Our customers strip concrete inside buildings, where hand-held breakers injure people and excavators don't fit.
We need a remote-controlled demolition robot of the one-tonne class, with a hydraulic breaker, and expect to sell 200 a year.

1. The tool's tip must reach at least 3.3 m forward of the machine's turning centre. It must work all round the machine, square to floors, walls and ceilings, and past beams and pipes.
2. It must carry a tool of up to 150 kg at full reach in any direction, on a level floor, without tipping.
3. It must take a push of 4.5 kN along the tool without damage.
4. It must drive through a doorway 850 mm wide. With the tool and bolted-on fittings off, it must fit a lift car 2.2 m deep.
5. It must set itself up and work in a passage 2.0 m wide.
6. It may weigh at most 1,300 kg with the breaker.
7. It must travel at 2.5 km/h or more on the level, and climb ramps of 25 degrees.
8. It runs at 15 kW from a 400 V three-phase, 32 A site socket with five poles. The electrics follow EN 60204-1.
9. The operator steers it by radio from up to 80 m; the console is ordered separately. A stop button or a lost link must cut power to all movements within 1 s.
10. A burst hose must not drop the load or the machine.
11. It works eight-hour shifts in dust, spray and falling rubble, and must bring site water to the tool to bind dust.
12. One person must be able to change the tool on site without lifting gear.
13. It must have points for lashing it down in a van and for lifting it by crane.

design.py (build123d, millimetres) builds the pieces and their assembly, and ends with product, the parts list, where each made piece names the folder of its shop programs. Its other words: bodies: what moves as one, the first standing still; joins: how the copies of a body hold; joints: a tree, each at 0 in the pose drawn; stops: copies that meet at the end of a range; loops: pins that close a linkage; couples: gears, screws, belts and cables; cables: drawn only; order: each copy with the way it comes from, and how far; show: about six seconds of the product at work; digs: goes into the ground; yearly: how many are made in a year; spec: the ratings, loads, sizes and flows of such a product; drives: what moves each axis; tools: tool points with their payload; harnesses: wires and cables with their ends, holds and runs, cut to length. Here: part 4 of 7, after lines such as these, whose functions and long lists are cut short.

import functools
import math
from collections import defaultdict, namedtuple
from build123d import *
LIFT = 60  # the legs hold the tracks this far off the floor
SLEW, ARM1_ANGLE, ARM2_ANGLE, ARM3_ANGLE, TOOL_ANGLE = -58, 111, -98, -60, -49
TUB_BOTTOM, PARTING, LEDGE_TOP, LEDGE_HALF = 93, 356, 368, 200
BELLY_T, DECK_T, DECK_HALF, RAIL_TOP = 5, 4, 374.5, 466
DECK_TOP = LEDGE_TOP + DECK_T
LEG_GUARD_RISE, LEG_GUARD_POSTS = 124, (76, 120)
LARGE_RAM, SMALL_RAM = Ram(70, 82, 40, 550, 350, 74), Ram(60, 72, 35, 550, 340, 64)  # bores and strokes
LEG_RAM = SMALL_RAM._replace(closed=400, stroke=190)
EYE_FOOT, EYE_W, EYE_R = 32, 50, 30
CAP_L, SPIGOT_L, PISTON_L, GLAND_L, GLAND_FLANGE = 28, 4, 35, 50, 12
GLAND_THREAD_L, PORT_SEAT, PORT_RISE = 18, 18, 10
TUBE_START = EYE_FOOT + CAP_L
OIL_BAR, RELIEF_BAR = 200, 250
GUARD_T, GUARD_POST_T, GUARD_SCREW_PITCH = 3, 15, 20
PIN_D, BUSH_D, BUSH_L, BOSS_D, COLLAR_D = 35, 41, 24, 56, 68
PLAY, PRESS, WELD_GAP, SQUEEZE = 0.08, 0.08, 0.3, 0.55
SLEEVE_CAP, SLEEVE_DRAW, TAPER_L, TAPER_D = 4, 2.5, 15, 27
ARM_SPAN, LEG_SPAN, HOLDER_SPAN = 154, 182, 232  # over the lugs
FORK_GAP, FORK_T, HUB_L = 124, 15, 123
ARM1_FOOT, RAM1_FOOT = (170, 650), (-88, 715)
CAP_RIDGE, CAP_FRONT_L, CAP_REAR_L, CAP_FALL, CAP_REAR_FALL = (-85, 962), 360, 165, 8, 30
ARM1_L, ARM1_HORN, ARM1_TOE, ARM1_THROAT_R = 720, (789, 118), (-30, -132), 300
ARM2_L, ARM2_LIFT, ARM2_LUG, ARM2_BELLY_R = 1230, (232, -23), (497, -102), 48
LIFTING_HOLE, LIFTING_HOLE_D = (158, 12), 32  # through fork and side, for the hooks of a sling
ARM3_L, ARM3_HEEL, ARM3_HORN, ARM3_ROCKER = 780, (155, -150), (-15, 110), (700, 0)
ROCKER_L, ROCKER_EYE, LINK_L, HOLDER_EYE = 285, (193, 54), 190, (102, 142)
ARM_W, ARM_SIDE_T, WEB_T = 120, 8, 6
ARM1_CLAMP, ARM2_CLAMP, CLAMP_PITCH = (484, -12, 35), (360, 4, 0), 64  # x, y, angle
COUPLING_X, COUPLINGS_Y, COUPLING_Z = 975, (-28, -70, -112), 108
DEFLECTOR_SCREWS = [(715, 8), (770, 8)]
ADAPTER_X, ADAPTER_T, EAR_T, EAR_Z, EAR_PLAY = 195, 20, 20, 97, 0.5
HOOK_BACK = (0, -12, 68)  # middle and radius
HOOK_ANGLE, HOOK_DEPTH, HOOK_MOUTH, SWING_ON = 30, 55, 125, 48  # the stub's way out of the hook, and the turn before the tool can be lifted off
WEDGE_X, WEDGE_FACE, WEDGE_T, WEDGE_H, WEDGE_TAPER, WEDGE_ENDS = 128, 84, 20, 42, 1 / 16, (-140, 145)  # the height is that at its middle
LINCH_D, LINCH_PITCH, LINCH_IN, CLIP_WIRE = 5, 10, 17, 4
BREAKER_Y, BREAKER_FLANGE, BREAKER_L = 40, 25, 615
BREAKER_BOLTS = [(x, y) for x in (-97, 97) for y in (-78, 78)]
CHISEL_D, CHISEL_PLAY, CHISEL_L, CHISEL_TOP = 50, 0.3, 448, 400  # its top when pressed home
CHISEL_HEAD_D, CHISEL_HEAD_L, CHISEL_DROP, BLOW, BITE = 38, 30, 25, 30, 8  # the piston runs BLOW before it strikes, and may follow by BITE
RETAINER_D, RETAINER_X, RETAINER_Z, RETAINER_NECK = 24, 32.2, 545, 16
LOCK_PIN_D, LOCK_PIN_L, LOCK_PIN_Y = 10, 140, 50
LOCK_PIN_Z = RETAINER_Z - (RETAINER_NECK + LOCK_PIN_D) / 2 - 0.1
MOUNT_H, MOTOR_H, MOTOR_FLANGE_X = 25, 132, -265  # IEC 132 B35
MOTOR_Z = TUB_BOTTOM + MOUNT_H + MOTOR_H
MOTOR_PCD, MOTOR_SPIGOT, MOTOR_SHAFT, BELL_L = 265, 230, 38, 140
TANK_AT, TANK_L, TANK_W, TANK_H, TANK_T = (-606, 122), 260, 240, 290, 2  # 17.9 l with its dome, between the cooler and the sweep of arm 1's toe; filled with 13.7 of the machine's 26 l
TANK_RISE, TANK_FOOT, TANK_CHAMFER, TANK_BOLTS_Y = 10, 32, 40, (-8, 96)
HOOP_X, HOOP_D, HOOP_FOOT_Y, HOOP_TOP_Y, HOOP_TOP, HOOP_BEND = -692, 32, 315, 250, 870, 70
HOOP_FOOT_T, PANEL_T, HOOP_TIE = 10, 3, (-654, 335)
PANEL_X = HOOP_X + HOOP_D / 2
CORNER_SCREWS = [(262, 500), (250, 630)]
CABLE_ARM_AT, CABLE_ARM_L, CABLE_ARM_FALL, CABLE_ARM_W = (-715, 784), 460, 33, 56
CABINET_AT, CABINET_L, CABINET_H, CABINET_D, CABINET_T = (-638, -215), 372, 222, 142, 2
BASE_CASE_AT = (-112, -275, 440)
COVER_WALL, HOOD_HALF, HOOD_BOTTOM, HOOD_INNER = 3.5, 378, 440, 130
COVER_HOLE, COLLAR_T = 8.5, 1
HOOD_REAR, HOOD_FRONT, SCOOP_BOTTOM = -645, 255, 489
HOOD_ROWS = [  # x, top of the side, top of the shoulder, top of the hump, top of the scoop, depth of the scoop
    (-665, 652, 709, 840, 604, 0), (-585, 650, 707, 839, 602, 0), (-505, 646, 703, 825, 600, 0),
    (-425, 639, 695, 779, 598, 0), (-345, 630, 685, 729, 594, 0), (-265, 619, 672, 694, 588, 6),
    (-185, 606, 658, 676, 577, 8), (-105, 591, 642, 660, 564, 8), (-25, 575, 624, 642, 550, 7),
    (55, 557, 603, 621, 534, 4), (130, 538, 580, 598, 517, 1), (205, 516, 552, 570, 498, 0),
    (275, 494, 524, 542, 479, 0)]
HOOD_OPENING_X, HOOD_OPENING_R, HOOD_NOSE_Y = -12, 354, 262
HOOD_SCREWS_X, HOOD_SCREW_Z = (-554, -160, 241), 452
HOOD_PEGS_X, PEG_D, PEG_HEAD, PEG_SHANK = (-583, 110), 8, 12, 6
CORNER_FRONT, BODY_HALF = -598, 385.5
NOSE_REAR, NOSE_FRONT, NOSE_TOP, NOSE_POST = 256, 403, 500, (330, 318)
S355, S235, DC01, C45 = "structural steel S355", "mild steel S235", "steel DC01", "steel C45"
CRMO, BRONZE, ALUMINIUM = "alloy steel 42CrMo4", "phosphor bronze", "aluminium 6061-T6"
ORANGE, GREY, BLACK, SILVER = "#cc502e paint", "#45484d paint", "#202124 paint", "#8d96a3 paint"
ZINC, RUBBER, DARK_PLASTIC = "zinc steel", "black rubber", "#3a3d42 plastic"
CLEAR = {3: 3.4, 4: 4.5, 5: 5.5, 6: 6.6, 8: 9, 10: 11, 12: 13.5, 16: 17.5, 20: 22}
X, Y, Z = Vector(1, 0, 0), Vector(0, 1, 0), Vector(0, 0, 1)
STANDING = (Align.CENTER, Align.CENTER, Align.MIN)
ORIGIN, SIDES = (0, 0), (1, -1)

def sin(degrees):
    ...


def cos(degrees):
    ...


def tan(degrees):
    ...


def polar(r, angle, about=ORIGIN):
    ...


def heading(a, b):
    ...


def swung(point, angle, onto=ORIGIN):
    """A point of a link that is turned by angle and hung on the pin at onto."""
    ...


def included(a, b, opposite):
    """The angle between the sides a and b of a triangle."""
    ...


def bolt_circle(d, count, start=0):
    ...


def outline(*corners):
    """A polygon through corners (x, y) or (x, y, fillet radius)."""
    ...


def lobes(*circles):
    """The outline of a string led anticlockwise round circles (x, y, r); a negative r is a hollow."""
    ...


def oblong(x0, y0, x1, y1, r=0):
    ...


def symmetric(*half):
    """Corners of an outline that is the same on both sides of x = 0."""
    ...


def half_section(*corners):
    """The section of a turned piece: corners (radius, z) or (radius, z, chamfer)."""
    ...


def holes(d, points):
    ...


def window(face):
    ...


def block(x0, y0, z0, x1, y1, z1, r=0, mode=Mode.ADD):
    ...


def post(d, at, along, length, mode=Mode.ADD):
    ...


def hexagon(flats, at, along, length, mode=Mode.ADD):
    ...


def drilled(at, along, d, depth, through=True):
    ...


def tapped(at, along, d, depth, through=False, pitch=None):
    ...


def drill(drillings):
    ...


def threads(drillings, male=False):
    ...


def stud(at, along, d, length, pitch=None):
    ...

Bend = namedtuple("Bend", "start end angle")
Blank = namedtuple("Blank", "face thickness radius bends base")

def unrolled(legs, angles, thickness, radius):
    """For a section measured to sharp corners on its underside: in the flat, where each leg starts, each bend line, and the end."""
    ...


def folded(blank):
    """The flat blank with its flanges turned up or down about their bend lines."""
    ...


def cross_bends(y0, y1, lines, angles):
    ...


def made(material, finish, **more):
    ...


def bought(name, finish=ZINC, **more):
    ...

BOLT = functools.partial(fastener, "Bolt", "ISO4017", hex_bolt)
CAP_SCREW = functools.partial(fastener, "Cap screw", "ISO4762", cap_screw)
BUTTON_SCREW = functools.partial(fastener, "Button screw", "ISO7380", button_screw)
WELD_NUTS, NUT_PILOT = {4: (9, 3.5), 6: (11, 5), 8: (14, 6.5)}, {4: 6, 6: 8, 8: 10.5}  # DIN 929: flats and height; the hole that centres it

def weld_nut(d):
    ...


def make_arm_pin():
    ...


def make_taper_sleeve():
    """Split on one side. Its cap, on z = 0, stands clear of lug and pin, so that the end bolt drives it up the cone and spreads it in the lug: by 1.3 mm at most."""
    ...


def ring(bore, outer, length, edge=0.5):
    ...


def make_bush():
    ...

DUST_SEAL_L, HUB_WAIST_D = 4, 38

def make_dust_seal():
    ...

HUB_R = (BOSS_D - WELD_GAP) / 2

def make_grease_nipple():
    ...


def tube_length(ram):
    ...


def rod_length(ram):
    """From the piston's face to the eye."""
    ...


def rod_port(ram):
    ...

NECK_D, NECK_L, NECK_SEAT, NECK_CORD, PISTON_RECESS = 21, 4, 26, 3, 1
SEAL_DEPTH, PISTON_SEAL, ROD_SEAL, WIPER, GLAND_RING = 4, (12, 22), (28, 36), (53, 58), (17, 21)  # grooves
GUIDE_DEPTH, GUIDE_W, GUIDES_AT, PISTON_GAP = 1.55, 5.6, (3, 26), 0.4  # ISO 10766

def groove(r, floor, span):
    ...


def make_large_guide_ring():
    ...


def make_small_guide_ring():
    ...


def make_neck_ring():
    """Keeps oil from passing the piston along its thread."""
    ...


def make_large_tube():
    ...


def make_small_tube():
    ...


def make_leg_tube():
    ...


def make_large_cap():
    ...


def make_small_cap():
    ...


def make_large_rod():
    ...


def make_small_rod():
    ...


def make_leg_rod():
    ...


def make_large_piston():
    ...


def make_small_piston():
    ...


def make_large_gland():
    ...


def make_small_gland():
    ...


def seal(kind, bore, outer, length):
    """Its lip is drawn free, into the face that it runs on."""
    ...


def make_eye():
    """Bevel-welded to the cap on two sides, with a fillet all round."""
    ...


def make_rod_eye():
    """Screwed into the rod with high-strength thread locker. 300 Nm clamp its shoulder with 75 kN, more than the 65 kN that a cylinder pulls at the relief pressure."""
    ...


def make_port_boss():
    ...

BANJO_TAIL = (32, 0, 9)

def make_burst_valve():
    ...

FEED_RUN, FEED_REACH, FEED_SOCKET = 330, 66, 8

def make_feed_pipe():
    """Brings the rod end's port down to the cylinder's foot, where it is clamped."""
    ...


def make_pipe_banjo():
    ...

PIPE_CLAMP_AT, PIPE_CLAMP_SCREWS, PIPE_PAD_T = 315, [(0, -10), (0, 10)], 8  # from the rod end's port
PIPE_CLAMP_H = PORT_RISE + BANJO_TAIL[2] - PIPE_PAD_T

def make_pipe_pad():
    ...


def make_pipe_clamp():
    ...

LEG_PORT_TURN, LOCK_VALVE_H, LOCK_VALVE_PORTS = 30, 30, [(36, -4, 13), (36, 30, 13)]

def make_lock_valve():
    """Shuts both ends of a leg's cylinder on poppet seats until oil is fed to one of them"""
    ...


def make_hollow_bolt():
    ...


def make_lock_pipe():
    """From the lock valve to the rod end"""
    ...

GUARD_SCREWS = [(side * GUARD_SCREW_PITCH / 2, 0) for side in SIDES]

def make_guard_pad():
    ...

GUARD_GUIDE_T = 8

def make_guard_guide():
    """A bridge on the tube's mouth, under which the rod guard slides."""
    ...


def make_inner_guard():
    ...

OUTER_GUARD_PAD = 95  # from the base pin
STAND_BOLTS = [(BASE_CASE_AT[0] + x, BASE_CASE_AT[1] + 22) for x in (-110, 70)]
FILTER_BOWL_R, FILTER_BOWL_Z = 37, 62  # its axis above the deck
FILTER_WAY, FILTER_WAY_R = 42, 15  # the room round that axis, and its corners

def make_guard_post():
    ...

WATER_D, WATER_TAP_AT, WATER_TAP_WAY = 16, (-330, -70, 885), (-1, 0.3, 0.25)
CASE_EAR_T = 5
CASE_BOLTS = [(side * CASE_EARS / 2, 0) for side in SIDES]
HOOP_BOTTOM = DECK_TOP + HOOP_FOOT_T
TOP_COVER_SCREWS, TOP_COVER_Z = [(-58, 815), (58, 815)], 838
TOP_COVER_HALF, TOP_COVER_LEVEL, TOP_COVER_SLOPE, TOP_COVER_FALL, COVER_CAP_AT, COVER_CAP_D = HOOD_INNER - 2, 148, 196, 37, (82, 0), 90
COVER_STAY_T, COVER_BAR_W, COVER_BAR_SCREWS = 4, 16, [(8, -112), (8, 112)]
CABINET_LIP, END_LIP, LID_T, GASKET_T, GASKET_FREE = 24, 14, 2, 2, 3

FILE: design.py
RADIO_X, RADIO_SCREWS, RADIO_SOCKET, RADIO_STOP_LEAD = -120, [(0, -48), (0, 48)], (0, -10, 30), (8, 39, 20)
STAND_NUTS = CASE_BOLTS + [(RADIO_X + x, y) for x, y in RADIO_SCREWS]


def base_stand_blank():
    """Upright, with x and y from the middle of the controller; its foot is turned inward."""
    height = BASE_CASE_AT[2] - DECK_TOP - GUARD_T
    (_, foot), (line,), edge = unrolled([height, 32], [-90], GUARD_T, GUARD_T)
    with BuildSketch() as flat:
        add(oblong(-140, -edge, 100, 60, 5))
        holes(NUT_PILOT[6], STAND_NUTS)
        holes(CLEAR[8], [(x - BASE_CASE_AT[0], -foot - (y - BASE_CASE_AT[1] - GUARD_T)) for x, y in STAND_BOLTS])
    return Blank(flat.face(), GUARD_T, GUARD_T, [Bend((-140, -line), (100, -line), -90)], ORIGIN)


@made(S235, GREY)
def make_base_stand():
    with BuildPart() as stand:
        add(folded(base_stand_blank()))
    return stand.part


@bought("safety radio receiver 2.4 GHz, 100 m, CAN, two force-guided stop relays (PL d) and a start relay, 24 V 2 W", "black plastic", grams=250)
def make_radio():
    """Its stop relays open on the console's stop button, or half a second after the link is lost."""
    with BuildPart() as radio:
        block(-17, -56, 0, 17, 56, CASE_EAR_T, 5)
        block(-17, -39, 0, 17, 39, RADIO_SOCKET[2], 5)
        drill([drilled((*at, 0), Z, CLEAR[6], CASE_EAR_T) for at in RADIO_SCREWS])
    return radio.part


# ======== Thermoformed covers

def top_hat(bore, outer, length, flange):
    with BuildPart() as hat:
        revolve(half_section((bore / 2, -length), (outer / 2, -length, 0.3), (outer / 2, 0), (8, 0), (8, flange, 0.3), (bore / 2, flange)), Axis.Z)
    return hat.part


@bought("flanged spacer sleeve for M6, 8.3 x 3.5", material=S235)
def make_cover_sleeve():
    return top_hat(6.4, COVER_HOLE - 0.2, COVER_WALL, COLLAR_T)


@bought("flat knurled thumb screw DIN 653 M6 x 16", "blackened steel", grams=21, threads=stud((0, 0, 0), -Z, 6, 16))
def make_thumb_screw():
    with BuildPart() as screw:
        revolve(half_section((0, -16), (3, -16), (3, 0), (12, 0, 0.5), (12, 5, 0.5), (0, 5)), Axis.Z)
    return screw.part


@made(S355, GREY)
def make_hood_peg():
    """The hood drops behind its head, and hangs in place while the screws are out."""
    neck, shank = COVER_WALL + 0.5, (PEG_SHANK - WELD_GAP) / 2
    with BuildPart() as peg:
        revolve(half_section((0, -DECK_T), (shank, -DECK_T, 0.5), (shank, 0), (PEG_D / 2, 0), (PEG_D / 2, neck), (PEG_HEAD / 2, neck), (PEG_HEAD / 2, neck + 3, 1), (0, neck + 3)), Axis.Z)
    return peg.part


@bought("flanged press-in nut M6 for plastics, knurled", "brass", grams=4, threads=threads([tapped((0, 0, 2), -Z, 6, COVER_WALL + 2)]))
def make_press_nut():
    return top_hat(6, COVER_HOLE + PRESS, COVER_WALL, 2)


def inset(corners, amounts):
    """An open anticlockwise line of corners (x, y, fillet), each of its edges moved inward by its amount."""
    ways = [heading(a, b) for a, b in zip(corners, corners[1:])]
    moved = []
    for k, (x, y, r) in enumerate(corners):
        i, j = max(k - 1, 0), min(k, len(ways) - 1)
        turn = (ways[j] - ways[i] + 180) % 360 - 180
        slide = (amounts[i] * cos(turn) - amounts[j]) / sin(turn) if abs(turn) > 10 else -amounts[i] * tan(turn / 2)
        moved.append((*swung((slide, amounts[i]), ways[i], (x, y)), r and r - math.copysign(amounts[i], turn)))
    return moved


def hood_line(row):
    """Across the left hood: side wall with its scoop, shoulder, top, hump."""
    _, side, shoulder, hump, scoop, depth = row
    sill = min(SCOOP_BOTTOM, scoop - 9)
    return [(HOOD_HALF, HOOD_BOTTOM - 20, 0), (HOOD_HALF, sill, 0), (HOOD_HALF - depth, scoop - (scoop - sill) / 3, 0), (HOOD_HALF, scoop, 0),
            (HOOD_HALF, side, 22), (HOOD_HALF - 50, shoulder, 30), (232, shoulder + 7, 16), (194, hump - 5, 20), (HOOD_INNER - 20, hump + 2, 0)]


def hood_lining(k):
    """The same line on the inside, moved further where the hood slopes along its length."""
    before, after = HOOD_ROWS[max(k - 1, 0)], HOOD_ROWS[min(k + 1, len(HOOD_ROWS) - 1)]
    line, a, b = hood_line(HOOD_ROWS[k]), hood_line(before), hood_line(after)
    amounts = []
    for i in range(len(line) - 1):
        normal = polar(1, heading(line[i], line[i + 1]) + 90)
        drift = sum((b[n][c] - a[n][c]) * normal[c] for n in (i, i + 1) for c in (0, 1)) / 2
        amounts.append(COVER_WALL * math.hypot(1, drift / (after[0] - before[0])))
    return inset(line, amounts)


def hood_body(lined):
    """The solid under the hood's outside, or under its inside."""
    lines = [hood_lining(k) if lined else hood_line(row) for k, row in enumerate(HOOD_ROWS)]
    heel = (HOOD_INNER - 20 - 5 * lined, HOOD_BOTTOM - 40 - 5 * lined)
    return Solid.make_loft([(Plane.YZ.offset(row[0]) * outline(*line, heel)).outer_wire() for row, line in zip(HOOD_ROWS, lines)])


HOOD_HOLES = [drilled((x, HOOD_HALF + 1, HOOD_SCREW_Z), -Y, d, COVER_WALL + 2) for d, places in ((COVER_HOLE, HOOD_SCREWS_X), (PEG_HEAD + 0.5, HOOD_PEGS_X)) for x in places]


@made("ASA", "#e2603a plastic")
def make_left_hood():
    with BuildPart() as hood:
        with BuildSketch(Plane.XY.offset(HOOD_BOTTOM)):
            add(oblong(HOOD_REAR, HOOD_INNER, HOOD_FRONT, BODY_HALF))
            holes(2 * HOOD_OPENING_R, [(HOOD_OPENING_X, 0)])
            window(oblong(0, 0, HOOD_FRONT, HOOD_NOSE_Y))
        extrude(amount=HOOP_TOP - HOOD_BOTTOM)
        add(hood_body(False), mode=Mode.INTERSECT)
        add(hood_body(True), mode=Mode.SUBTRACT)
        drill(HOOD_HOLES)
    return hood.part


@made("ASA", "#e2603a plastic")
def make_right_hood():
    return mirror(make_left_hood(), Plane.XZ)


TONGUE_T, TONGUE_PLAY = 3, 1


@made("ASA", "#45484d plastic")
def make_hood_tongue():
    """Bonded inside the right hood, it closes the filter's cut-out flush with the rail, and comes off with the hood"""
    half, axis = FILTER_WAY - TONGUE_PLAY, DECK_TOP + FILTER_BOWL_Z
    with BuildPart() as tongue:
        with BuildSketch():
            add(outline(*symmetric((half, axis - half, FILTER_WAY_R - TONGUE_PLAY), (half, RAIL_TOP, 4))))
        extrude(amount=TONGUE_T)
    return tongue.part


FORM_DRAFT, FORM_SKIRT = 3, 20  # the tool runs on past the trimmed edge
CORNER_REAR, CORNER_INNER = PANEL_X + PANEL_T, 238
CORNER_LINE = [(190, 330, 0), (BODY_HALF, 330, 32), (BODY_HALF, 657, 34), (333, 717, 38), (190, 728, 32), (190, 400, 0)]
CORNER_HOLES = [drilled((CORNER_REAR, y, z), X, COVER_HOLE, COVER_WALL) for y, z in CORNER_SCREWS]


def corner_body(wall):
    line = inset(CORNER_LINE, [wall / cos(FORM_DRAFT) - FORM_SKIRT * tan(FORM_DRAFT)] * 5)
    with BuildPart() as body:
        extrude(Plane.YZ.offset(CORNER_FRONT + FORM_SKIRT) * outline(*line[1:-1], (line[-1][0], line[0][1], line[1][2])),
                CORNER_REAR + wall - CORNER_FRONT - FORM_SKIRT, taper=FORM_DRAFT)
        fillet(body.faces().sort_by(Axis.X)[0].edges(), 22 - wall)
    return body.part


@made("ASA", DARK_PLASTIC)
def make_left_corner():
    outside, inside = corner_body(0), corner_body(COVER_WALL)
    with BuildPart() as corner:
        add(outside)
        add(inside, mode=Mode.SUBTRACT)
        block(CORNER_REAR - 1, CORNER_INNER, HOOP_BOTTOM + 1, CORNER_FRONT, 400, HOOP_TOP, mode=Mode.INTERSECT)
        drill(CORNER_HOLES)
    return corner.part


@made("ASA", DARK_PLASTIC)
def make_right_corner():
    return mirror(make_left_corner(), Plane.XZ)


NOSE_DRAFT, NOSE_DIP, NOSE_DIP_HALF = 5, 12, 105
NOSE_HOLES = [drilled((NOSE_POST[0], side * NOSE_POST[1], NOSE_TOP), -Z, COVER_HOLE, COVER_WALL) for side in SIDES]


def nose_body(wall):
    foot, grow = DECK_TOP + 1 - FORM_SKIRT, FORM_SKIRT * tan(NOSE_DRAFT) - wall / cos(NOSE_DRAFT)
    with BuildPart() as body:
        extrude(Pos(0, 0, foot) * oblong(NOSE_REAR - 80 - grow, -BODY_HALF - grow, NOSE_FRONT + grow, BODY_HALF + grow, 75 + grow), NOSE_TOP - wall - foot, taper=NOSE_DRAFT)
        fillet(body.faces().sort_by(Axis.Z)[-1].edges(), 38 - wall)
        floor, half = NOSE_TOP - NOSE_DIP - wall, NOSE_DIP_HALF + wall * tan(15)
        extrude(Plane.YZ * outline(*symmetric((half, floor, 20 + wall), (half + 30 / tan(30), floor + 30))), NOSE_FRONT + 10, mode=Mode.SUBTRACT)  # the dip under the arm's toe
    return body.part


@made("ASA", DARK_PLASTIC)
def make_front_cover():
    outside, inside = nose_body(0), nose_body(COVER_WALL)
    with BuildPart() as cover:
        add(outside)
        add(inside, mode=Mode.SUBTRACT)
        block(NOSE_REAR, -400, DECK_TOP + 1, NOSE_FRONT + 5, 400, NOSE_TOP + 1, mode=Mode.INTERSECT)
        drill(NOSE_HOLES)
    return cover.part


COVER_POST_L = NOSE_TOP - COVER_WALL - DECK_TOP
COVER_POST_HOLES = [tapped((0, 0, COVER_POST_L), -Z, 6, 16)]


@bought("hexagon spacer, M8 stud and M6 hole", grams=150, threads=stud((0, 0, 0), -Z, 8, 12) + threads(COVER_POST_HOLES))
def make_cover_post():
    with BuildPart() as spacer:
        hexagon(17, (0, 0, 0), Z, COVER_POST_L)
        post(8, (0, 0, 0), -Z, 12)
        drill(COVER_POST_HOLES)
    return spacer.part


def top_cover_blank():
    """Lies between the humps of the hoods; the cooling air comes in through its slots."""
    half, fall = TOP_COVER_HALF, TOP_COVER_FALL
    (_, top, slope), lines, end = unrolled([36, TOP_COVER_LEVEL, TOP_COVER_SLOPE], [-90, -fall], LID_T, LID_T)
    with BuildSketch() as flat:
        with Locations((-top, 0)):
            add(oblong(lines[0] + 6, -half, end, half, 6))
            add(oblong(0, -76, lines[0] + 10, 76, 4))
            window(oblong(-10, -22, 27, 22, 4))  # for the lead's gland
            holes(CLEAR[6], [(36 - TOP_COVER_Z + z, y) for y, z in TOP_COVER_SCREWS])
            holes(CLEAR[6], [(end - COVER_BAR_W + x, y) for x, y in COVER_BAR_SCREWS])
            holes(COVER_CAP_D, [(top + COVER_CAP_AT[0], COVER_CAP_AT[1])])
            with Locations(*((slope + 25 + 24 * k, 0) for k in range(7))):
                SlotOverall(200, 11, rotation=90, mode=Mode.SUBTRACT)
    return Blank(flat.face(), LID_T, LID_T, [Bend((lines[0] - top, -76), (lines[0] - top, 76), -90), Bend((lines[1] - top, -half), (lines[1] - top, half), -fall)], (20, 0))


@made(DC01, GREY)
def make_top_cover():
    with BuildPart() as cover:
        add(folded(top_cover_blank()))
    return cover.part


def under_top_cover(along, below=0):
    """A point down the cover's slope from its ridge."""
    return swung((along, -below), -TOP_COVER_FALL, (TOP_COVER_LEVEL, 0))


@made(S235, BLACK)
def make_cover_stay():
    with BuildPart() as stay:
        extrude(outline((-LID_T, -60), (*under_top_cover(20, 50), 40), (*under_top_cover(TOP_COVER_SLOPE, 14), 4), under_top_cover(TOP_COVER_SLOPE),
                        (*under_top_cover(0), 4), (-LID_T, 0)), COVER_STAY_T)
    return stay.part


@made(S235, BLACK)
def make_cover_bar():
    """Ties the stays' tips, and takes the cover's front screws"""
    with BuildPart() as bar:
        with BuildSketch():
            Rectangle(COVER_BAR_W, 2 * (TOP_COVER_HALF - COVER_STAY_T), align=(Align.MIN, Align.CENTER))
            holes(6, COVER_BAR_SCREWS)
        extrude(amount=HOOP_FOOT_T)
    return bar.part


@bought("rubber blanking cap for a 90 mm hole", RUBBER, material="rubber EPDM", grams=45)
def make_cover_cap():
    r = COVER_CAP_D / 2
    with BuildPart() as cap:
        revolve(half_section((0, 3), (r - 3, 3), (r - 3, -6), (r + 0.2, -6, 1), (r + 0.2, 0), (r + 6, 0), (r + 6, 6, 2), (0, 6)), Axis.Z)
    return cap.part


# ======== Arm: welded boxes, bored in line after welding

def strip(length, width, thickness):
    with BuildPart() as plate:
        with BuildSketch():
            Rectangle(length, width, align=(Align.MIN, Align.CENTER))
        extrude(amount=thickness)
    return plate.part


def clamp_screws(clamp):
    return [polar(side * CLAMP_PITCH / 2, clamp[2] + 90, clamp) for side in SIDES]


@made(S355, ORANGE)
def make_arm_1_side():
    """Toe and horn stand beyond the webs, so each runs into the side through a long throat."""
    toe_throat, horn_throat = (215, -70 - ARM1_THROAT_R, -ARM1_THROAT_R), (530, 55 + ARM1_THROAT_R, -ARM1_THROAT_R)
    with BuildPart() as side:
        with BuildSketch():
            add(lobes((0, 0, 55), (*ARM1_TOE, 39), toe_throat, (600, 130, 200), (ARM1_L, 0, 60), (*ARM1_HORN, 50), horn_throat))
            holes(BOSS_D, [ORIGIN, ARM1_TOE, (ARM1_L, 0), ARM1_HORN])
            holes(8, clamp_screws(ARM1_CLAMP))
            holes(12, [(585, -20)])
        extrude(amount=ARM_SIDE_T)
    return side.part


@made(S355, ORANGE)
def make_arm_1_web():
    return strip(600, ARM_W - 2 * ARM_SIDE_T, WEB_T)


@made(S355, ORANGE)
def make_arm_2_side():
    with BuildPart() as side:
        with BuildSketch():
            add(lobes((80, 49, 6), (80, 38, 6), (*ARM2_LIFT, ARM2_BELLY_R), (*ARM2_LUG, 55), (700, -135, -80), (ARM2_L - 195, -35, 20), (ARM2_L - 80, 28, 6), (ARM2_L - 80, 49, 6)))
            with Locations((575, 8)):
                SlotOverall(170, 44, mode=Mode.SUBTRACT)
            holes(BOSS_D, [ARM2_LIFT, ARM2_LUG])
            holes(LIFTING_HOLE_D, [LIFTING_HOLE])
            holes(8, clamp_screws(ARM2_CLAMP) + DEFLECTOR_SCREWS)
        extrude(amount=ARM_SIDE_T)
    return side.part


@made(S355, ORANGE)
def make_arm_2_top():
    return strip(ARM2_L - 160, FORK_GAP - 2 * ARM_SIDE_T, WEB_T)


@made(S355, ORANGE)
def make_arm_2_bottom():
    return strip(620, FORK_GAP - 2 * ARM_SIDE_T, WEB_T)


STIFFENER_T = 10
FORK_TIP = (275, 33)


@made(S355, ORANGE)
def make_arm_2_stiffener():
    """Lines a side from behind the rear fork, round the lift boss, to beyond the start of the bottom web, and carries the bottom chord across that gap:
    160 MPa at the fork's toe under 17.9 kNm"""
    with BuildPart() as stiffener:
        with BuildSketch():
            add(lobes((92, 30, 6), (*ARM2_LIFT, ARM2_BELLY_R), (450, -136, 8), (340, -44, -40), (300, 30, 6)))
            holes(BOSS_D, [ARM2_LIFT])
            holes(LIFTING_HOLE_D, [LIFTING_HOLE])
        extrude(amount=STIFFENER_T)
    return stiffener.part


@made(S355, ORANGE)
def make_rear_fork():
    """Welded to the side all round; the fillet on its inner face is 3 mm, so that arm 1 folds past it"""
    with BuildPart() as fork:
        with BuildSketch():
            add(lobes((0, 0, 52), (201, -58, 4), (*ARM2_LIFT, -42), (*FORK_TIP, 13)))
            holes(8, [FORK_TIP])
            holes(PIN_D, [ORIGIN])
            holes(LIFTING_HOLE_D, [LIFTING_HOLE])
        extrude(amount=FORK_T)
    return fork.part


@made(S355, ORANGE)
def make_front_fork():
    with BuildPart() as fork:
        with BuildSketch():
            add(lobes((0, 0, 52), (-70, 125, -80), (-225, 35, 10), (-225, -35, 10), (-70, -125, -80)))
            holes(PIN_D, [ORIGIN])
            window(oblong(-210, -16, -135, 22, 8))  # plug weld
        extrude(amount=FORK_T)
    return fork.part


WING_T, WING_L, WING_AT = 4, 250, (1020, 46)


def wing_blank():
    """Roofs the hose couplings."""
    _, lines, edge = unrolled([40, 42], [-30], WING_T, 2 * WING_T)
    with BuildSketch() as flat:
        add(outline((0, -WING_L / 2), (edge, -WING_L / 2, 14), (edge, WING_L / 2, 14), (0, WING_L / 2)))
    return Blank(flat.face(), WING_T, 2 * WING_T, cross_bends(-WING_L / 2, WING_L / 2, lines, [-30]), (10, 0))


@made(S355, ORANGE)
def make_wing():
    with BuildPart() as wing:
        add(folded(wing_blank()))
    return wing.part


@made(S355, ORANGE)
def make_coupling_bracket():
    side = FORK_GAP / 2
    with BuildPart() as bracket:
        with BuildSketch():
            add(outline((side, 25), (side, -50), (COUPLING_Z - 20, -62, 8), (COUPLING_Z - 20, -134, 8), (COUPLING_Z + 22, -134, 8), (COUPLING_Z + 22, -5, 15)))
            holes(20.5, [(COUPLING_Z, y) for y in COUPLINGS_Y])
        extrude(amount=WEB_T)
    return bracket.part


COUPLING_BACK, COUPLING_NOSE = 75, 150
MAIN_BORE, NIPPLE_BORE, NIPPLE_L = 12.5, 8, 15  # of a DN12 fitting, and of the nipple to ISO 12151 that its hose is crimped on


@bought("flat-face quick coupling ISO 16028 size 12.5, 45 l/min, bulkhead M20 x 1.5, with hose ends", grams=520, threads=stud((0, 0, 0), -Z, 20, 20, 1.5))
def make_quick_coupling():
    with BuildPart() as coupling:
        revolve(half_section((0, -COUPLING_BACK), (9, -COUPLING_BACK, 1), (9, -20), (10, -20), (10, 10), (18, 10, 2), (18, 52, 2), (12.5, 52), (12.5, 84),
                             (9, 84), (9, 108), (13, 108, 1), (13, COUPLING_NOSE, 1), (0, COUPLING_NOSE)), Axis.Z)
        for z in (0, 68, 88):
            hexagon(27, (0, 0, z), Z, 10)
        for d, short in ((NIPPLE_BORE, 0), (MAIN_BORE, NIPPLE_L)):
            post(d, (0, 0, short - COUPLING_BACK), Z, COUPLING_BACK + COUPLING_NOSE - 2 * short, Mode.SUBTRACT)
    return coupling.part


@bought("bulkhead nut M20 x 1.5", grams=20, threads=threads([tapped((0, 0, 0), Z, 20, 8, pitch=1.5)]))
def make_bulkhead_nut():
    with BuildPart() as nut:
        hexagon(27, (0, 0, 0), Z, 8)
        post(20, (0, 0, 0), Z, 8, Mode.SUBTRACT)
    return nut.part


HOSE_D, MAIN_HOSE, CLAMP_H = 17, 20, 62  # over DN10 and DN12 hose
CLAMP_SEATS = [(12, 25, HOSE_D), (12, 48, MAIN_HOSE), (-12, 48, MAIN_HOSE), (-12, 25, HOSE_D)]
CLAMP_FOOT = oblong(-20, -42, 20, 42, 6)


@bought("stacked twin hose clamp DIN 3015, 2 x 17 and 2 x 20", "black plastic", material="PP", grams=140)
def make_hose_clamp():
    with BuildPart() as clamp:
        extrude(CLAMP_FOOT, CLAMP_H)
        drill([drilled((-20, y, z), X, d, 40) for y, z, d in CLAMP_SEATS])
        drill([drilled((0, side * CLAMP_PITCH / 2, 0), Z, CLEAR[8], CLAMP_H) for side in SIDES])
    return clamp.part


CLAMP_SPACER_T = 30


@made(S235, BLACK)
def make_clamp_spacer():
    """Under each clamp of arm 2: it lifts the lower hoses over the end bolts of the elbow and lift pins"""
    with BuildPart() as spacer:
        with BuildSketch():
            add(CLAMP_FOOT)
            holes(CLEAR[8], clamp_screws((0, 0, 0)))
        extrude(amount=CLAMP_SPACER_T)
    return spacer.part


DEFLECTOR_AT, DEFLECTOR_RISE, DEFLECTOR_T = (728, 72), 62, 5


@made(S235, BLACK)
def make_deflector_leg():
    with BuildPart() as leg:
        with BuildSketch():
            add(outline((698, -10, 8), (788, -10, 8), (788, 26, 8), (735, 26, 10), DEFLECTOR_AT, polar(45, 180 - DEFLECTOR_RISE, DEFLECTOR_AT)))
            holes(CLEAR[8], DEFLECTOR_SCREWS)
        extrude(amount=DEFLECTOR_T)
    return leg.part


@made(S235, BLACK)
def make_deflector():
    """Stops rubble from sliding down the raised arm."""
    with BuildPart() as plate:
        with BuildSketch():
            add(oblong(-8, -80, 90, 80, 6))
        extrude(amount=DEFLECTOR_T)
    return plate.part


@made(S355, ORANGE)
def make_arm_3_side():
    with BuildPart() as side:
        with BuildSketch():
            add(lobes((0, 0, 52), (*ARM3_HEEL, 48), (350, -215, -150), (ARM3_L, 0, 40), (200, 202, -150), (*ARM3_HORN, 45)))
            holes(BOSS_D, [ORIGIN, ARM3_HEEL, ARM3_HORN, ARM3_ROCKER, (ARM3_L, 0)])
        extrude(amount=ARM_SIDE_T)
    return side.part


@made(S355, ORANGE)
def make_arm_3_bottom():
    return strip(435, ARM_W - 2 * ARM_SIDE_T, WEB_T)


# ======== Tilt linkage, tool holder and adapter

@made(S355, ORANGE)
def make_rocker():
    with BuildPart() as rocker:
        with BuildSketch():
            add(lobes((0, 0, 40), (79, -20, -38), (140, -110, -130), (ROCKER_L, 0, 42), (150, -95, 205)))
            holes(PIN_D, [ORIGIN, (ROCKER_L, 0)])
            holes(BOSS_D, [ROCKER_EYE])
        extrude(amount=FORK_T)
    return rocker.part


LINK_T, LINK_Z = 12, 36


@made(S355, ORANGE)
def make_link_plate():
    with BuildPart() as link:
        with BuildSketch():
            add(lobes((0, 0, 40), (LINK_L / 2, -125, -100), (LINK_L, 0, 40), (LINK_L / 2, 125, -100)))
            holes(BOSS_D, [ORIGIN, (LINK_L, 0)])
        extrude(amount=LINK_T)
    return link.part


def wedge_height(z):
    return WEDGE_H + z * WEDGE_TAPER


def wedge_way(over):
    return oblong(WEDGE_X - 0.4, WEDGE_FACE - wedge_height(WEDGE_ENDS[1]) - 2, WEDGE_X + WEDGE_T + 0.4, WEDGE_FACE + over, 0.4)


@made(S355, GREY)
def make_holder_side():
    with BuildPart() as side:
        with BuildSketch():
            add(lobes((0, 0, 35), (168, -15, 15), (168, 150, 15), (*HOLDER_EYE, 38), (-22, 108, -60)))
            holes(BOSS_D, [ORIGIN, HOLDER_EYE])
            window(wedge_way(4))
        extrude(amount=FORK_T)
    return side.part


@made(S355, GREY)
def make_holder_web():
    return strip(160, FORK_GAP, 10)


STUB_L = (HOLDER_SPAN - FORK_GAP) / 2


@made(S355, GREY)
def make_holder_stub():
    """Its chamfered collar leads the adapter's ear to the middle."""
    bore, collar, shoulder = PIN_D / 2, COLLAR_D / 2, EAR_Z - EAR_PLAY - FORK_GAP / 2
    with BuildPart() as stub:
        revolve(half_section((bore, 0, 0.5), (HUB_R, 0, 0.5), (HUB_R, FORK_T), (collar, FORK_T), (collar, shoulder, 3), (HUB_R, shoulder),
                             (HUB_R, STUB_L, 1), (bore, STUB_L, 0.5)), Axis.Z)
    return stub.part


@made(S355, GREY)
def make_wedge_seat():
    """A bar between the holder's sides, on whose slope the wedge rides."""
    half = FORK_GAP / 2
    with BuildPart() as seat:
        extrude(outline((-half, -2 * WEDGE_H), (half, -2 * WEDGE_H), (half, -wedge_height(half)), (-half, -wedge_height(-half))), WEDGE_T)
    return seat.part


LINCH_HOLES = [(k * LINCH_PITCH - EAR_Z - EAR_T - LINCH_D / 2, -LINCH_IN) for k in range(-1, 3)]


@made(C45, ZINC)
def make_wedge():
    """Driven across through both ears, it draws hooks and forks tight on the stubs; 1 in 16 locks itself. 210 MPa at the relief pressure."""
    tip, head = WEDGE_ENDS
    with BuildPart() as wedge:
        with BuildSketch():
            add(outline((tip, 0, 6), (tip, -wedge_height(tip), 6), (head, -wedge_height(head), 4), (head, 0, 4)))
            holes(LINCH_D, LINCH_HOLES)
        extrude(amount=WEDGE_T)
    return wedge.part


@bought("spring cotter clip 4, DIN 11024", material="spring steel", grams=16, flexible=True)
def make_wedge_pin():
    """Its straight leg goes through the hole that comes out next to the ear; the other springs over the wedge's edge."""
    edge = LINCH_IN + CLIP_WIRE / 2
    with BuildPart() as pin:
        with BuildLine(Plane.YZ) as wire:
            FilletPolyline((0, -WEDGE_T - 20), (0, 30), (edge, 30), (edge, -WEDGE_T - 3), (edge - 9, -WEDGE_T - 12), (edge, -WEDGE_T - 26), radius=8)
        with BuildSketch(Plane.XY.offset(-WEDGE_T - 20)):
            Circle(CLIP_WIRE / 2)
        sweep(path=wire.wire())
    return pin.part


FORK_ANGLE = heading(ORIGIN, HOLDER_EYE) + 90


@made(S355, GREY)
def make_adapter_ear():
    """The hook curls over the stub on the tilt pin and carries the tool by itself; the fork swings up onto the other stub, and the wedge holds it there.
    Prying at the relief pressure, with 8.3 kN across the chisel, loads the hook's throat to 245 MPa."""
    def in_hook(along, across, r):
        return *swung((along, across), HOOK_ANGLE), r

    def in_fork(along, across, r):
        return *swung((along, across), FORK_ANGLE, HOLDER_EYE), r

    seat, fork = HUB_R + 0.02, HUB_R + 1
    with BuildPart() as ear:
        with BuildSketch():
            add(lobes(HOOK_BACK, (55, -35, 55), (ADAPTER_X, -80, 0), (ADAPTER_X, 180, 0), in_fork(10, -fork - 16, 16), in_fork(fork - seat, 0, -fork),
                      in_fork(12, fork + 12, 10), in_hook(HOOK_DEPTH + seat + 18, 36, 12), in_hook(HOOK_DEPTH, 1.5, -seat - 2), (0, 0, -seat), in_hook(7, seat + 16.3, 16)))
            window(wedge_way(0))
            window(outline((128, -50, 8), (174, -46, 8), (174, 8, 8), (128, 0, 8)))
        extrude(amount=EAR_T)
    return ear.part


@made(S355, GREY)
def make_adapter_plate():
    with BuildPart() as plate:
        with BuildSketch():
            add(oblong(-132, -122, 152, 122, 20))
            holes(16, BREAKER_BOLTS)
        extrude(amount=ADAPTER_T)
    return plate.part


# ======== Breaker: z runs from its flange to the chisel

BREAKER = "solid-body hydraulic breaker with percussion cylinder, water and grease channels, 25-45 l/min at 150 bar, 50 mm tool"
BREAKER_ROWS = [(BREAKER_FLANGE, 158, 128), (190, 158, 128), (250, 138, 120), (455, 130, 116), (490, 156, 150), (575, 156, 150), (595, 134, 128)]  # z, deep, wide
BREAKER_PORTS, BREAKER_PORT_Y, STRIKER_D, STRIKER_L = [(-16, 92), (26, 122)], 92, 56, 270
G_HALF, G_HALF_PITCH, TOOL_BANJO_TAIL = 20.955, 1.814, (42, 0, 14)  # ISO 228 G1/2
BREAKER_HOLES = [tapped((x, side * BREAKER_PORT_Y, z), Y * -side, G_HALF, 16, pitch=G_HALF_PITCH) for x, z in BREAKER_PORTS for side in SIDES]


@bought(BREAKER, "#e6dfb4 paint", material="cast steel", grams=108000, threads=threads(BREAKER_HOLES))
def make_breaker_body():
    with BuildPart() as body:
        block(-118, -100, 0, 118, 100, BREAKER_FLANGE, 22)
        loft([Pos(0, 0, at) * oblong(-deep / 2, -wide / 2, deep / 2, wide / 2, 30) for at, deep, wide in BREAKER_ROWS], ruled=True)
        extrude(Plane.XZ * lobes((-20, 95, 28), (36, 95, 28), (10, 150, 28)), BREAKER_PORT_Y, both=True)  # port bosses
        cover = Plane((-60, 0, 140), z_dir=-X)  # accumulator
        revolve(cover * half_section((0, 0), (56, 0), (56, 40), (68, 50), (68, 88, 8), (0, 88)), Axis(cover.origin, -X))
        for at in bolt_circle(100, 8):
            hexagon(14, cover.from_local_coords((*at, 88)), -X, 6)
        post(96, (0, 0, BREAKER_L), -Z, 25)
        for side in SIDES:  # long recesses in its flanks
            extrude(Plane.XZ.offset(side * 54) * oblong(-18, 262, 18, 448, 17), side * 12, mode=Mode.SUBTRACT)
        top, cushion, thrust, throat = CHISEL_TOP - STRIKER_L - BLOW, CHISEL_TOP + BITE, CHISEL_TOP + CHISEL_HEAD_L, CHISEL_HEAD_D / 2 + 0.5
        revolve(half_section((0, top), (STRIKER_D / 2, top), (STRIKER_D / 2, cushion), (throat, cushion), (throat, thrust + 0.5),  # cylinder, thrust ring and tool bush
                             (CHISEL_D / 2, thrust + (CHISEL_D - CHISEL_HEAD_D) / 2), (CHISEL_D / 2, BREAKER_L), (0, BREAKER_L)), Axis.Z, mode=Mode.SUBTRACT)
        drill([drilled((-80, LOCK_PIN_Y, LOCK_PIN_Z), X, LOCK_PIN_D, 160)])
        drill([drilled((*at, 0), Z, CLEAR[16], BREAKER_FLANGE) for at in BREAKER_BOLTS])
        drill([drilled((side * RETAINER_X, -75, RETAINER_Z), Y, RETAINER_D, 150) for side in SIDES])
        drill(BREAKER_HOLES)
    return body.part


@bought(BREAKER, "steel", material=CRMO, grams=5200)
def make_breaker_piston():
    with BuildPart() as piston:
        Cylinder((STRIKER_D - PLAY) / 2, STRIKER_L, align=STANDING)
    return piston.part


@bought("breaker tool retainer 24 x 150", "steel", material=CRMO, grams=510)
def make_retainer():
    """Slides out to change the chisel, once the lock pin is driven out of its neck."""
    r, neck = (RETAINER_D - PLAY) / 2, [LOCK_PIN_Y + side * (LOCK_PIN_D / 2 + 0.1) for side in (-1, 1)]
    with BuildPart() as pin:
        revolve(half_section((0, -75), (r, -75, 1), *groove(r, RETAINER_NECK / 2, neck), (r, 75, 1), (0, 75)), Axis.Z)
    return pin.part


@bought("coiled spring pin ISO 8748 10 x 140", "blackened steel", material="spring steel", grams=60)
def make_lock_pin():
    return ring(5.5, LOCK_PIN_D + 0.04, LOCK_PIN_L, 0.8)


@bought("banjo hose end G1/2 for DN12 hose, 315 bar", grams=240, threads=stud((0, 0, 0), -Z, G_HALF, 14, G_HALF_PITCH))
def make_banjo():
    with BuildPart() as fitting:
        post(G_HALF, (0, 0, 0), -Z, 14)
        post(32, (0, 0, 0), Z, 27)
        hexagon(27, (0, 0, 27), Z, 7)
        post(22, TOOL_BANJO_TAIL, -X, TOOL_BANJO_TAIL[0])
        post(NIPPLE_BORE, TOOL_BANJO_TAIL, -X, NIPPLE_L, Mode.SUBTRACT)
        post(MAIN_BORE, (0, *TOOL_BANJO_TAIL[1:]), X, TOOL_BANJO_TAIL[0] - NIPPLE_L, Mode.SUBTRACT)
        post(14, (0, 0, 22), -Z, 36, Mode.SUBTRACT)
    return fitting.part


CHISEL_FLAT, CHISEL_POINT = 20, 90


def chisel_notch(side):
    """Along the chisel and across it. Its upper end hangs on a retainer when the chisel drops; its lower end stays 3 mm clear under the feed"""
    home, r = RETAINER_Z - CHISEL_TOP, RETAINER_X - CHISEL_FLAT
    return oblong(home - CHISEL_DROP - r + 0.15, side * CHISEL_FLAT, home + r + 3, side * CHISEL_D, r)


@made(CRMO, "steel")
def make_chisel():
    """Its shoulder takes the feed force into the breaker's thrust ring, and sets its head at the piston's point of impact."""
    r, head = (CHISEL_D - CHISEL_PLAY) / 2, CHISEL_HEAD_D / 2
    with BuildPart() as chisel:
        revolve(half_section((0, 0), (head, 0, 2), (head, CHISEL_HEAD_L), (r, CHISEL_HEAD_L + r - head), (r, CHISEL_L - CHISEL_POINT), (4, CHISEL_L), (0, CHISEL_L)), Axis.Z)
        for side in SIDES:
            extrude(Plane.ZX * chisel_notch(side), r, both=True, mode=Mode.SUBTRACT)
    return chisel.part


# ======== Frames

UPRIGHT, OVER, ALONG = Rot(90, 0, 0), Rot(180, 0, 0), Location(Plane.YZ)
BASE = Pos(0, 0, LIFT) * Rot(0, 0, 90)
FLANK, ACROSS = BASE * UPRIGHT, BASE * ALONG  # the base seen from the right, and from the front
TURRET = BASE * Rot(0, 0, SLEW)
CHEEKS = TURRET * UPRIGHT
ARM1 = CHEEKS * Pos(ARM1_FOOT) * Rot(0, 0, ARM1_ANGLE)
ARM2 = ARM1 * Pos(ARM1_L, 0) * Rot(0, 0, ARM2_ANGLE)
ARM3 = ARM2 * Pos(ARM2_L, 0) * Rot(0, 0, ARM3_ANGLE)
TOOL = ARM3 * Pos(ARM3_L, 0) * Rot(0, 0, TOOL_ANGLE)
WEDGE = TOOL * Pos(WEDGE_X + WEDGE_T, WEDGE_FACE) * Rot(0, -90, 0)
HAMMER = TOOL * Pos(ADAPTER_X + ADAPTER_T, BREAKER_Y) * ALONG

LINK_END = swung(HOLDER_EYE, TOOL_ANGLE, (ARM3_L, 0))
ROCKER_ANGLE = heading(ARM3_ROCKER, LINK_END) + included(ROCKER_L, math.dist(ARM3_ROCKER, LINK_END), LINK_L)
LINK_START = polar(ROCKER_L, ROCKER_ANGLE, ARM3_ROCKER)
ROCKER = ARM3 * Pos(ARM3_ROCKER) * Rot(0, 0, ROCKER_ANGLE)
LINK = ARM3 * Pos(LINK_START) * Rot(0, 0, heading(LINK_START, LINK_END))

SLOPE = TURRET * Pos(CAP_RIDGE[0], 0, CAP_RIDGE[1]) * Rot(0, CAP_FALL, 0)
BELLY = BASE * Pos(0, 0, TUB_BOTTOM - BELLY_T)
MOTOR_AT = BASE * Pos(MOTOR_FLANGE_X, 0, MOTOR_Z) * ALONG
PUMP_AT = MOTOR_AT * Pos(0, 0, BELL_L)
TANK = BASE * Pos(TANK_AT[0] + TANK_L / 2, TANK_AT[1] + TANK_W / 2, DECK_TOP + TANK_RISE)
PANEL = ACROSS * Pos(0, 0, PANEL_X)
TOP_COVER = BASE * Pos(PANEL_X + PANEL_T + LID_T, 0, TOP_COVER_Z)

COVER_BAR = TOP_COVER * Pos(TOP_COVER_LEVEL, 0) * Rot(0, TOP_COVER_FALL, 0) * Pos(TOP_COVER_SLOPE - COVER_BAR_W, 0)
CABINET = BASE * Pos(*CABINET_AT, DECK_TOP + CABINET_H / 2) * UPRIGHT
CABLE_ARM = BASE * Pos(CABLE_ARM_AT[0], 0, CABLE_ARM_AT[1]) * Rot(0, 0, 180) * Rot(0, CABLE_ARM_FALL, 0)
WATER_TAP = TURRET * Location(Plane(WATER_TAP_AT, x_dir=Vector(WATER_TAP_WAY).cross(Z).cross(Vector(WATER_TAP_WAY)), z_dir=WATER_TAP_WAY))
PLUG = BASE * Location(Plane((-1235, 65, 410), z_dir=(-0.3, 0.6, -0.75)))


def direction(frame, way):
    return (frame * Pos(way)).position - frame.position


def point(frame, *at):
    return [round(v, 3) for v in (frame * Pos(*at)).position]


def way_of(frame, way):
    return [round(v, 6) for v in direction(frame, way).normalized()]


def beside(frame, side, near, thickness):
    """A flat piece on one side of a frame's middle plane, with its near face so far out."""
    return frame * Pos(0, 0, near if side > 0 else -near - thickness)


def outward(frame, side, at, out):
    """A place on one side of a frame's middle plane, with z pointing away from it."""
    return frame * Pos(*at, side * out) * (OVER if side < 0 else Location())


def lying(frame, at, angle=0):
    """A web across a plane frame: x runs along it, z is its thickness."""
    return frame * Pos(at) * Rot(0, 0, angle) * Rot(-90, 0, 0)


# ======== Building it: each bench gathers its copies, joins and steps

PLACES, WHERE, BODY_OF = defaultdict(list), {}, {}
JOINS, JOINTS, LOOPS, STOPS, COUPLES, DRIVES, GROUPS = [], [], [], [], [], [], []
PORTS, FLOWS = {}, {}


class Bench:
    def __init__(self, name, body):
        self.name, self.body, self.steps = name, body, []

    def put(self, make, place, way=Z, travel=250, body=None, then=(), how=None, **joins):
        """One copy; way is the side it comes from, in the piece's own frame, and then lists the further moves outward."""
        if then:
            how = {"path": [[round(v, 4) for v in move] for move in (direction(place, way) * travel, *then)]}
        PLACES[make].append(place)
        copy = f"{make.title}-{len(PLACES[make])}"
        WHERE[copy], BODY_OF[copy] = place, body or self.body
        JOINS.extend([copy, other, kind] for kind, others in joins.items() for other in others)
        self.steps.append({"put": [copy], **(how or {"from": way_of(place, way), "travel": travel})} if self.steps else {"put": [copy]})
        return copy

    def screws(self, make, frame, points, z=0, under=False, travel=90, **more):
        for at in points:
            self.put(make, frame * Pos(*at, z) * (OVER if under else Location()), travel=travel, **more)
        self.steps[-len(points):] = [{**self.steps[-1], "put": [s["put"][0] for s in self.steps[-len(points):]]}]

    def weld_nuts(self, d, sheet, frame, points, z=0, under=True, travel=40, **more):
        self.screws(weld_nut(d), frame, points, z, under, travel, weld=[sheet], **more)

    def with_last(self, make, place, body):
        """The moving part of a bought unit goes in with its fixed part."""
        copy = self.put(make, place, body=body)
        self.steps.pop()
        self.steps[-1]["put"].append(copy)
        return copy

    def take(self, other, frame=BASE, *moves):
        GROUPS.append({"group": other.name, "steps": other.steps})
        path = [[round(v, 4) for v in direction(frame, move)] for move in moves]
        self.steps.append({"put": ["@" + other.name], **({"path": path} if path else {})})


def hinge(name, on, moves, frame, at=ORIGIN, **more):
    JOINTS.append({"name": name, "type": "hinge", "on": on, "moves": moves, "at": point(frame, *at), "axis": way_of(frame, Z), **more})


def drive(joint, by, rated, speed, **more):
    """Rated at the working pressure, peak at the relief valve's; a motor is held by its spring brake,
    a leg's cylinder by its lock valve, and an arm's by its two counterbalance valves."""
    DRIVES.append({"joint": joint, "by": list(by), "rated": round(rated), "peak": round(rated * RELIEF_BAR / OIL_BAR), "speed": speed, "brake": True, **more})


def pin_up(bench, frame, at, lugs, make=make_arm_pin, span=ARM_SPAN, then=(), walls=()):
    """lugs: the two pieces in which its sleeves are spread; walls: those behind them, where the lugs are thinner than a sleeve is long."""
    body = BODY_OF[lugs[0]]
    bench.put(make, frame * Pos(at), travel=span + 100 * (not then), body=body, then=then)
    for k, side in enumerate(SIDES):
        face = outward(frame, side, at, span / 2 + SLEEVE_DRAW)
        bench.put(make_taper_sleeve, face, travel=60, body=body, then=then, press=[lugs[k], *walls[k:k + 1]])
        bench.screws(BOLT(16, 30), face, [ORIGIN], SLEEVE_CAP, body=body, then=then)


def bush_up(bench, hubs, length=HUB_L, r=HUB_R, sealed=True):
    for hub in hubs:
        bench.put(make_grease_nipple, lying(WHERE[hub] * Pos(0, 0, length / 2), (0, r)), travel=120)
        for side in SIDES:
            face = outward(WHERE[hub] * Pos(0, 0, length / 2), side, ORIGIN, length / 2)
            bench.put(make_bush, face * Pos(0, 0, -BUSH_L - DUST_SEAL_L * sealed), travel=60, press=[hub])
            if sealed:
                bench.put(make_dust_seal, face * Pos(0, 0, -DUST_SEAL_L), travel=60, press=[hub])


RAM_PIECES = {LARGE_RAM: (make_large_tube, make_large_cap, make_large_rod, make_large_piston, make_large_gland, make_large_guide_ring),
              SMALL_RAM: (make_small_tube, make_small_cap, make_small_rod, make_small_piston, make_small_gland, make_small_guide_ring),
              LEG_RAM: (make_leg_tube, make_small_cap, make_leg_rod, make_small_piston, make_small_gland, make_small_guide_ring)}
Built = namedtuple("Built", "bench frame")


def build_cylinder(name, ram, frame, foot, head, on, pushes, ends, speed, ports, nipples, guard=None, guard_side=0):
    """ends: the angles of the axis with the cylinder closed and fully out; speed: of the axis, degrees a second;
    ports: for the cap and the rod end, the angle round the tube from the frame's up side, and the way its hose end is turned;
    nipples: the side, 0 or 180, from which each eye is greased."""
    make_tube, make_cap, make_rod, make_piston, make_gland, make_guide_ring = RAM_PIECES[ram]
    barrel, slider, length = f"{name} tube", f"{name} rod", math.dist(foot, head)
    flat = frame * Pos(foot) * Rot(0, 0, heading(foot, head))
    axis = flat * ALONG

    def at(z, turn=0):
        return axis * Pos(0, 0, z) * Rot(0, 0, turn)

    def eye_at(x, turn, side):
        return flat * Pos(x, 0) * Rot(side - turn, 0, turn) * Pos(0, 0, -EYE_W / 2)

    def ring_in(bench, kind, bore, outer, span, z, body=None):
        bench.put(seal(kind, bore, outer, span[1] - span[0]), at(z + span[0]), body=body, how={"in_place": "opened"})

    shell, inside = Bench(f"{name} cylinder", barrel), Bench(f"{name} piston rod", slider)
    tube = shell.put(make_tube, at(TUBE_START, ports[1][0]))
    piped = ram is LARGE_RAM and not guard
    seats = [at(z, port[0]) * Pos(ram.outer / 2, 0, 0) * Rot(0, 90, 0) for z, port in zip((EYE_FOOT + CAP_L / 2, TUBE_START + rod_port(ram)), ports)]
    shell.put(make_port_boss, seats[1], weld=[tube])
    if piped:
        shell.put(make_pipe_pad, seats[1] * Pos(PIPE_CLAMP_AT, 0), weld=[tube])
    elif ram is LEG_RAM:
        for x in LEG_GUARD_POSTS:
            shell.put(make_guard_post, lying(flat, (x, ram.outer / 2)), weld=[tube])
    elif guard is make_inner_guard:
        shell.put(make_guard_pad, lying(flat, (OUTER_GUARD_PAD, ram.outer / 2)), weld=[tube])
    elif ram is SMALL_RAM:
        shell.put(make_guard_guide, at(TUBE_START + tube_length(ram) - 2 * GUARD_GUIDE_T, guard_side - 90), Y, weld=[tube])
    cap = shell.put(make_cap, at(EYE_FOOT, ports[0][0]), -Z, weld=[tube])
    base_eye = shell.put(make_eye, eye_at(0, 0, nipples[0]), -X, weld=[cap])
    shell.put(make_port_boss, seats[0], weld=[cap])
    bush_up(shell, [base_eye], EYE_W, EYE_R, sealed=False)

    shoulder, mouth = length - EYE_FOOT - rod_length(ram), TUBE_START + tube_length(ram) - GLAND_L
    rod_eye = inside.put(make_rod_eye, eye_at(length, 180, nipples[1]))
    pad = lying(flat * Pos(length, 0) * Rot(guard_side, 0, 0), (-13, EYE_R))
    if guard:
        inside.put(make_guard_pad, pad, weld=[rod_eye])
    bush_up(inside, [rod_eye], EYE_W, EYE_R, sealed=False)
    inside.put(make_rod, at(shoulder), -Z, 60)
    gland = inside.put(make_gland, at(mouth), -Z, 450, body=barrel)
    ring_in(inside, "Rod seal", ram.rod, ram.rod + 2 * SEAL_DEPTH, ROD_SEAL, mouth, barrel)
    ring_in(inside, "Wiper", ram.rod, ram.rod + 2 * SEAL_DEPTH, WIPER, mouth, barrel)
    ring_in(inside, "Gland ring", ram.bore - 4.8, ram.bore, GLAND_RING, mouth, barrel)
    inside.put(make_neck_ring, at(shoulder - NECK_L / 2), how={"in_place": "opened"})
    piston = inside.put(make_piston, at(shoulder - PISTON_L), -Z, 60)  # set with high-strength thread locker
    ring_in(inside, "Piston seal", ram.bore - 2 * SEAL_DEPTH, ram.bore, PISTON_SEAL, shoulder - PISTON_L)
    for z in GUIDES_AT:
        inside.put(make_guide_ring, at(shoulder - PISTON_L + z), how={"in_place": "opened"})
    shell.take(inside, axis, Z * 500)
    cap_face, rod_face = (seat * Pos(0, 0, PORT_RISE) * Rot(0, 0, port[1]) for seat, port in zip(seats, ports))
    far = shell.put(make_pipe_banjo if piped or ram is LEG_RAM else make_burst_valve, rod_face, travel=60)
    if ram is LEG_RAM:
        pipe = shell.put(make_lock_pipe, rod_face * Pos(BANJO_TAIL) * Pos(-FEED_SOCKET, 0) * ALONG, travel=320, crimp=[far])  # cutting rings grip the pipes
        PORTS[name] = shell.put(make_lock_valve, cap_face, X, 120, crimp=[pipe])
        shell.put(make_hollow_bolt, cap_face * Pos(0, 0, LOCK_VALVE_H), travel=90)
    else:
        PORTS[name] = [shell.put(make_burst_valve, cap_face, travel=60), far]
        FLOWS[name] = [{"of": "oil", "bar": RELIEF_BAR, "in": point(face * Pos(-2, 0), *BANJO_TAIL), "out": point(axis, 0, (ram.bore + ram.rod) / 4, z), "bore": 4}
                       for face, z in ((cap_face, TUBE_START + 15), (rod_face, mouth - 10))]
    if piped:
        saddle = seats[1] * Pos(PIPE_CLAMP_AT, 0, PIPE_PAD_T)
        shell.put(make_pipe_clamp, saddle)
        PORTS[name].append(shell.put(make_feed_pipe, rod_face * Pos(BANJO_TAIL), X, 10, then=[direction(saddle, Z * 150)], crimp=[far]))
        shell.put(make_pipe_clamp, saddle * Pos(0, 0, 2 * PIPE_CLAMP_H) * OVER, -Z)
        shell.screws(CAP_SCREW(6, 30), saddle, PIPE_CLAMP_SCREWS, 2 * PIPE_CLAMP_H)
    if guard:
        shell.put(guard, pad * Pos(0, 0, GUARD_POST_T), X, 500, body=slider)
        shell.screws(BUTTON_SCREW(8, 16), pad, GUARD_SCREWS, GUARD_POST_T + GUARD_T, body=slider)

    closed_by = ram.closed - length
    hinge(f"{name} cylinder", on, barrel, flat)
    JOINTS.append({"name": f"{name} stroke", "type": "slide", "on": barrel, "moves": slider, "at": point(axis, 0, 0, mouth), "axis": way_of(axis, Z), "range": [closed_by, closed_by + ram.stroke]})
    for joint, limits in ((f"{name} stroke", JOINTS[-1]["range"]), (name, ends)):
        STOPS.extend({"joint": joint, "at": limit, "between": [piston, wall]} for limit, wall in zip(limits, (cap, gland)))
    drive(f"{name} stroke", (tube, piston), OIL_BAR / 10 * math.pi * ram.bore ** 2 / 4, round(speed * ram.stroke / abs(ends[1] - ends[0])))
    LOOPS.append({"between": [slider, pushes], "at": point(frame, *head), "axis": way_of(frame, Z)})
    return Built(shell, flat)


def swing(ram, pivot, foot, head):
    """How far a link turns from its pose until the cylinder is closed, and until it is fully out."""
    a, b = math.dist(pivot, foot), math.dist(pivot, head)
    sense = math.copysign(1, sin(heading(pivot, head) - heading(pivot, foot)))
    return [round(sense * (included(a, b, c) - included(a, b, math.dist(foot, head))), 2) for c in (ram.closed + 0.05, ram.closed + ram.stroke - 0.05)]


def cylinder_axis(name, ram, frame, pivot, foot, head, on, moves, speed, *fittings):
    ends = swing(ram, pivot, foot, head)
    hinge(name, on, moves, frame, pivot, range=sorted(ends))
    return build_cylinder(name, ram, frame, foot, head, on, moves, ends, speed, *fittings)
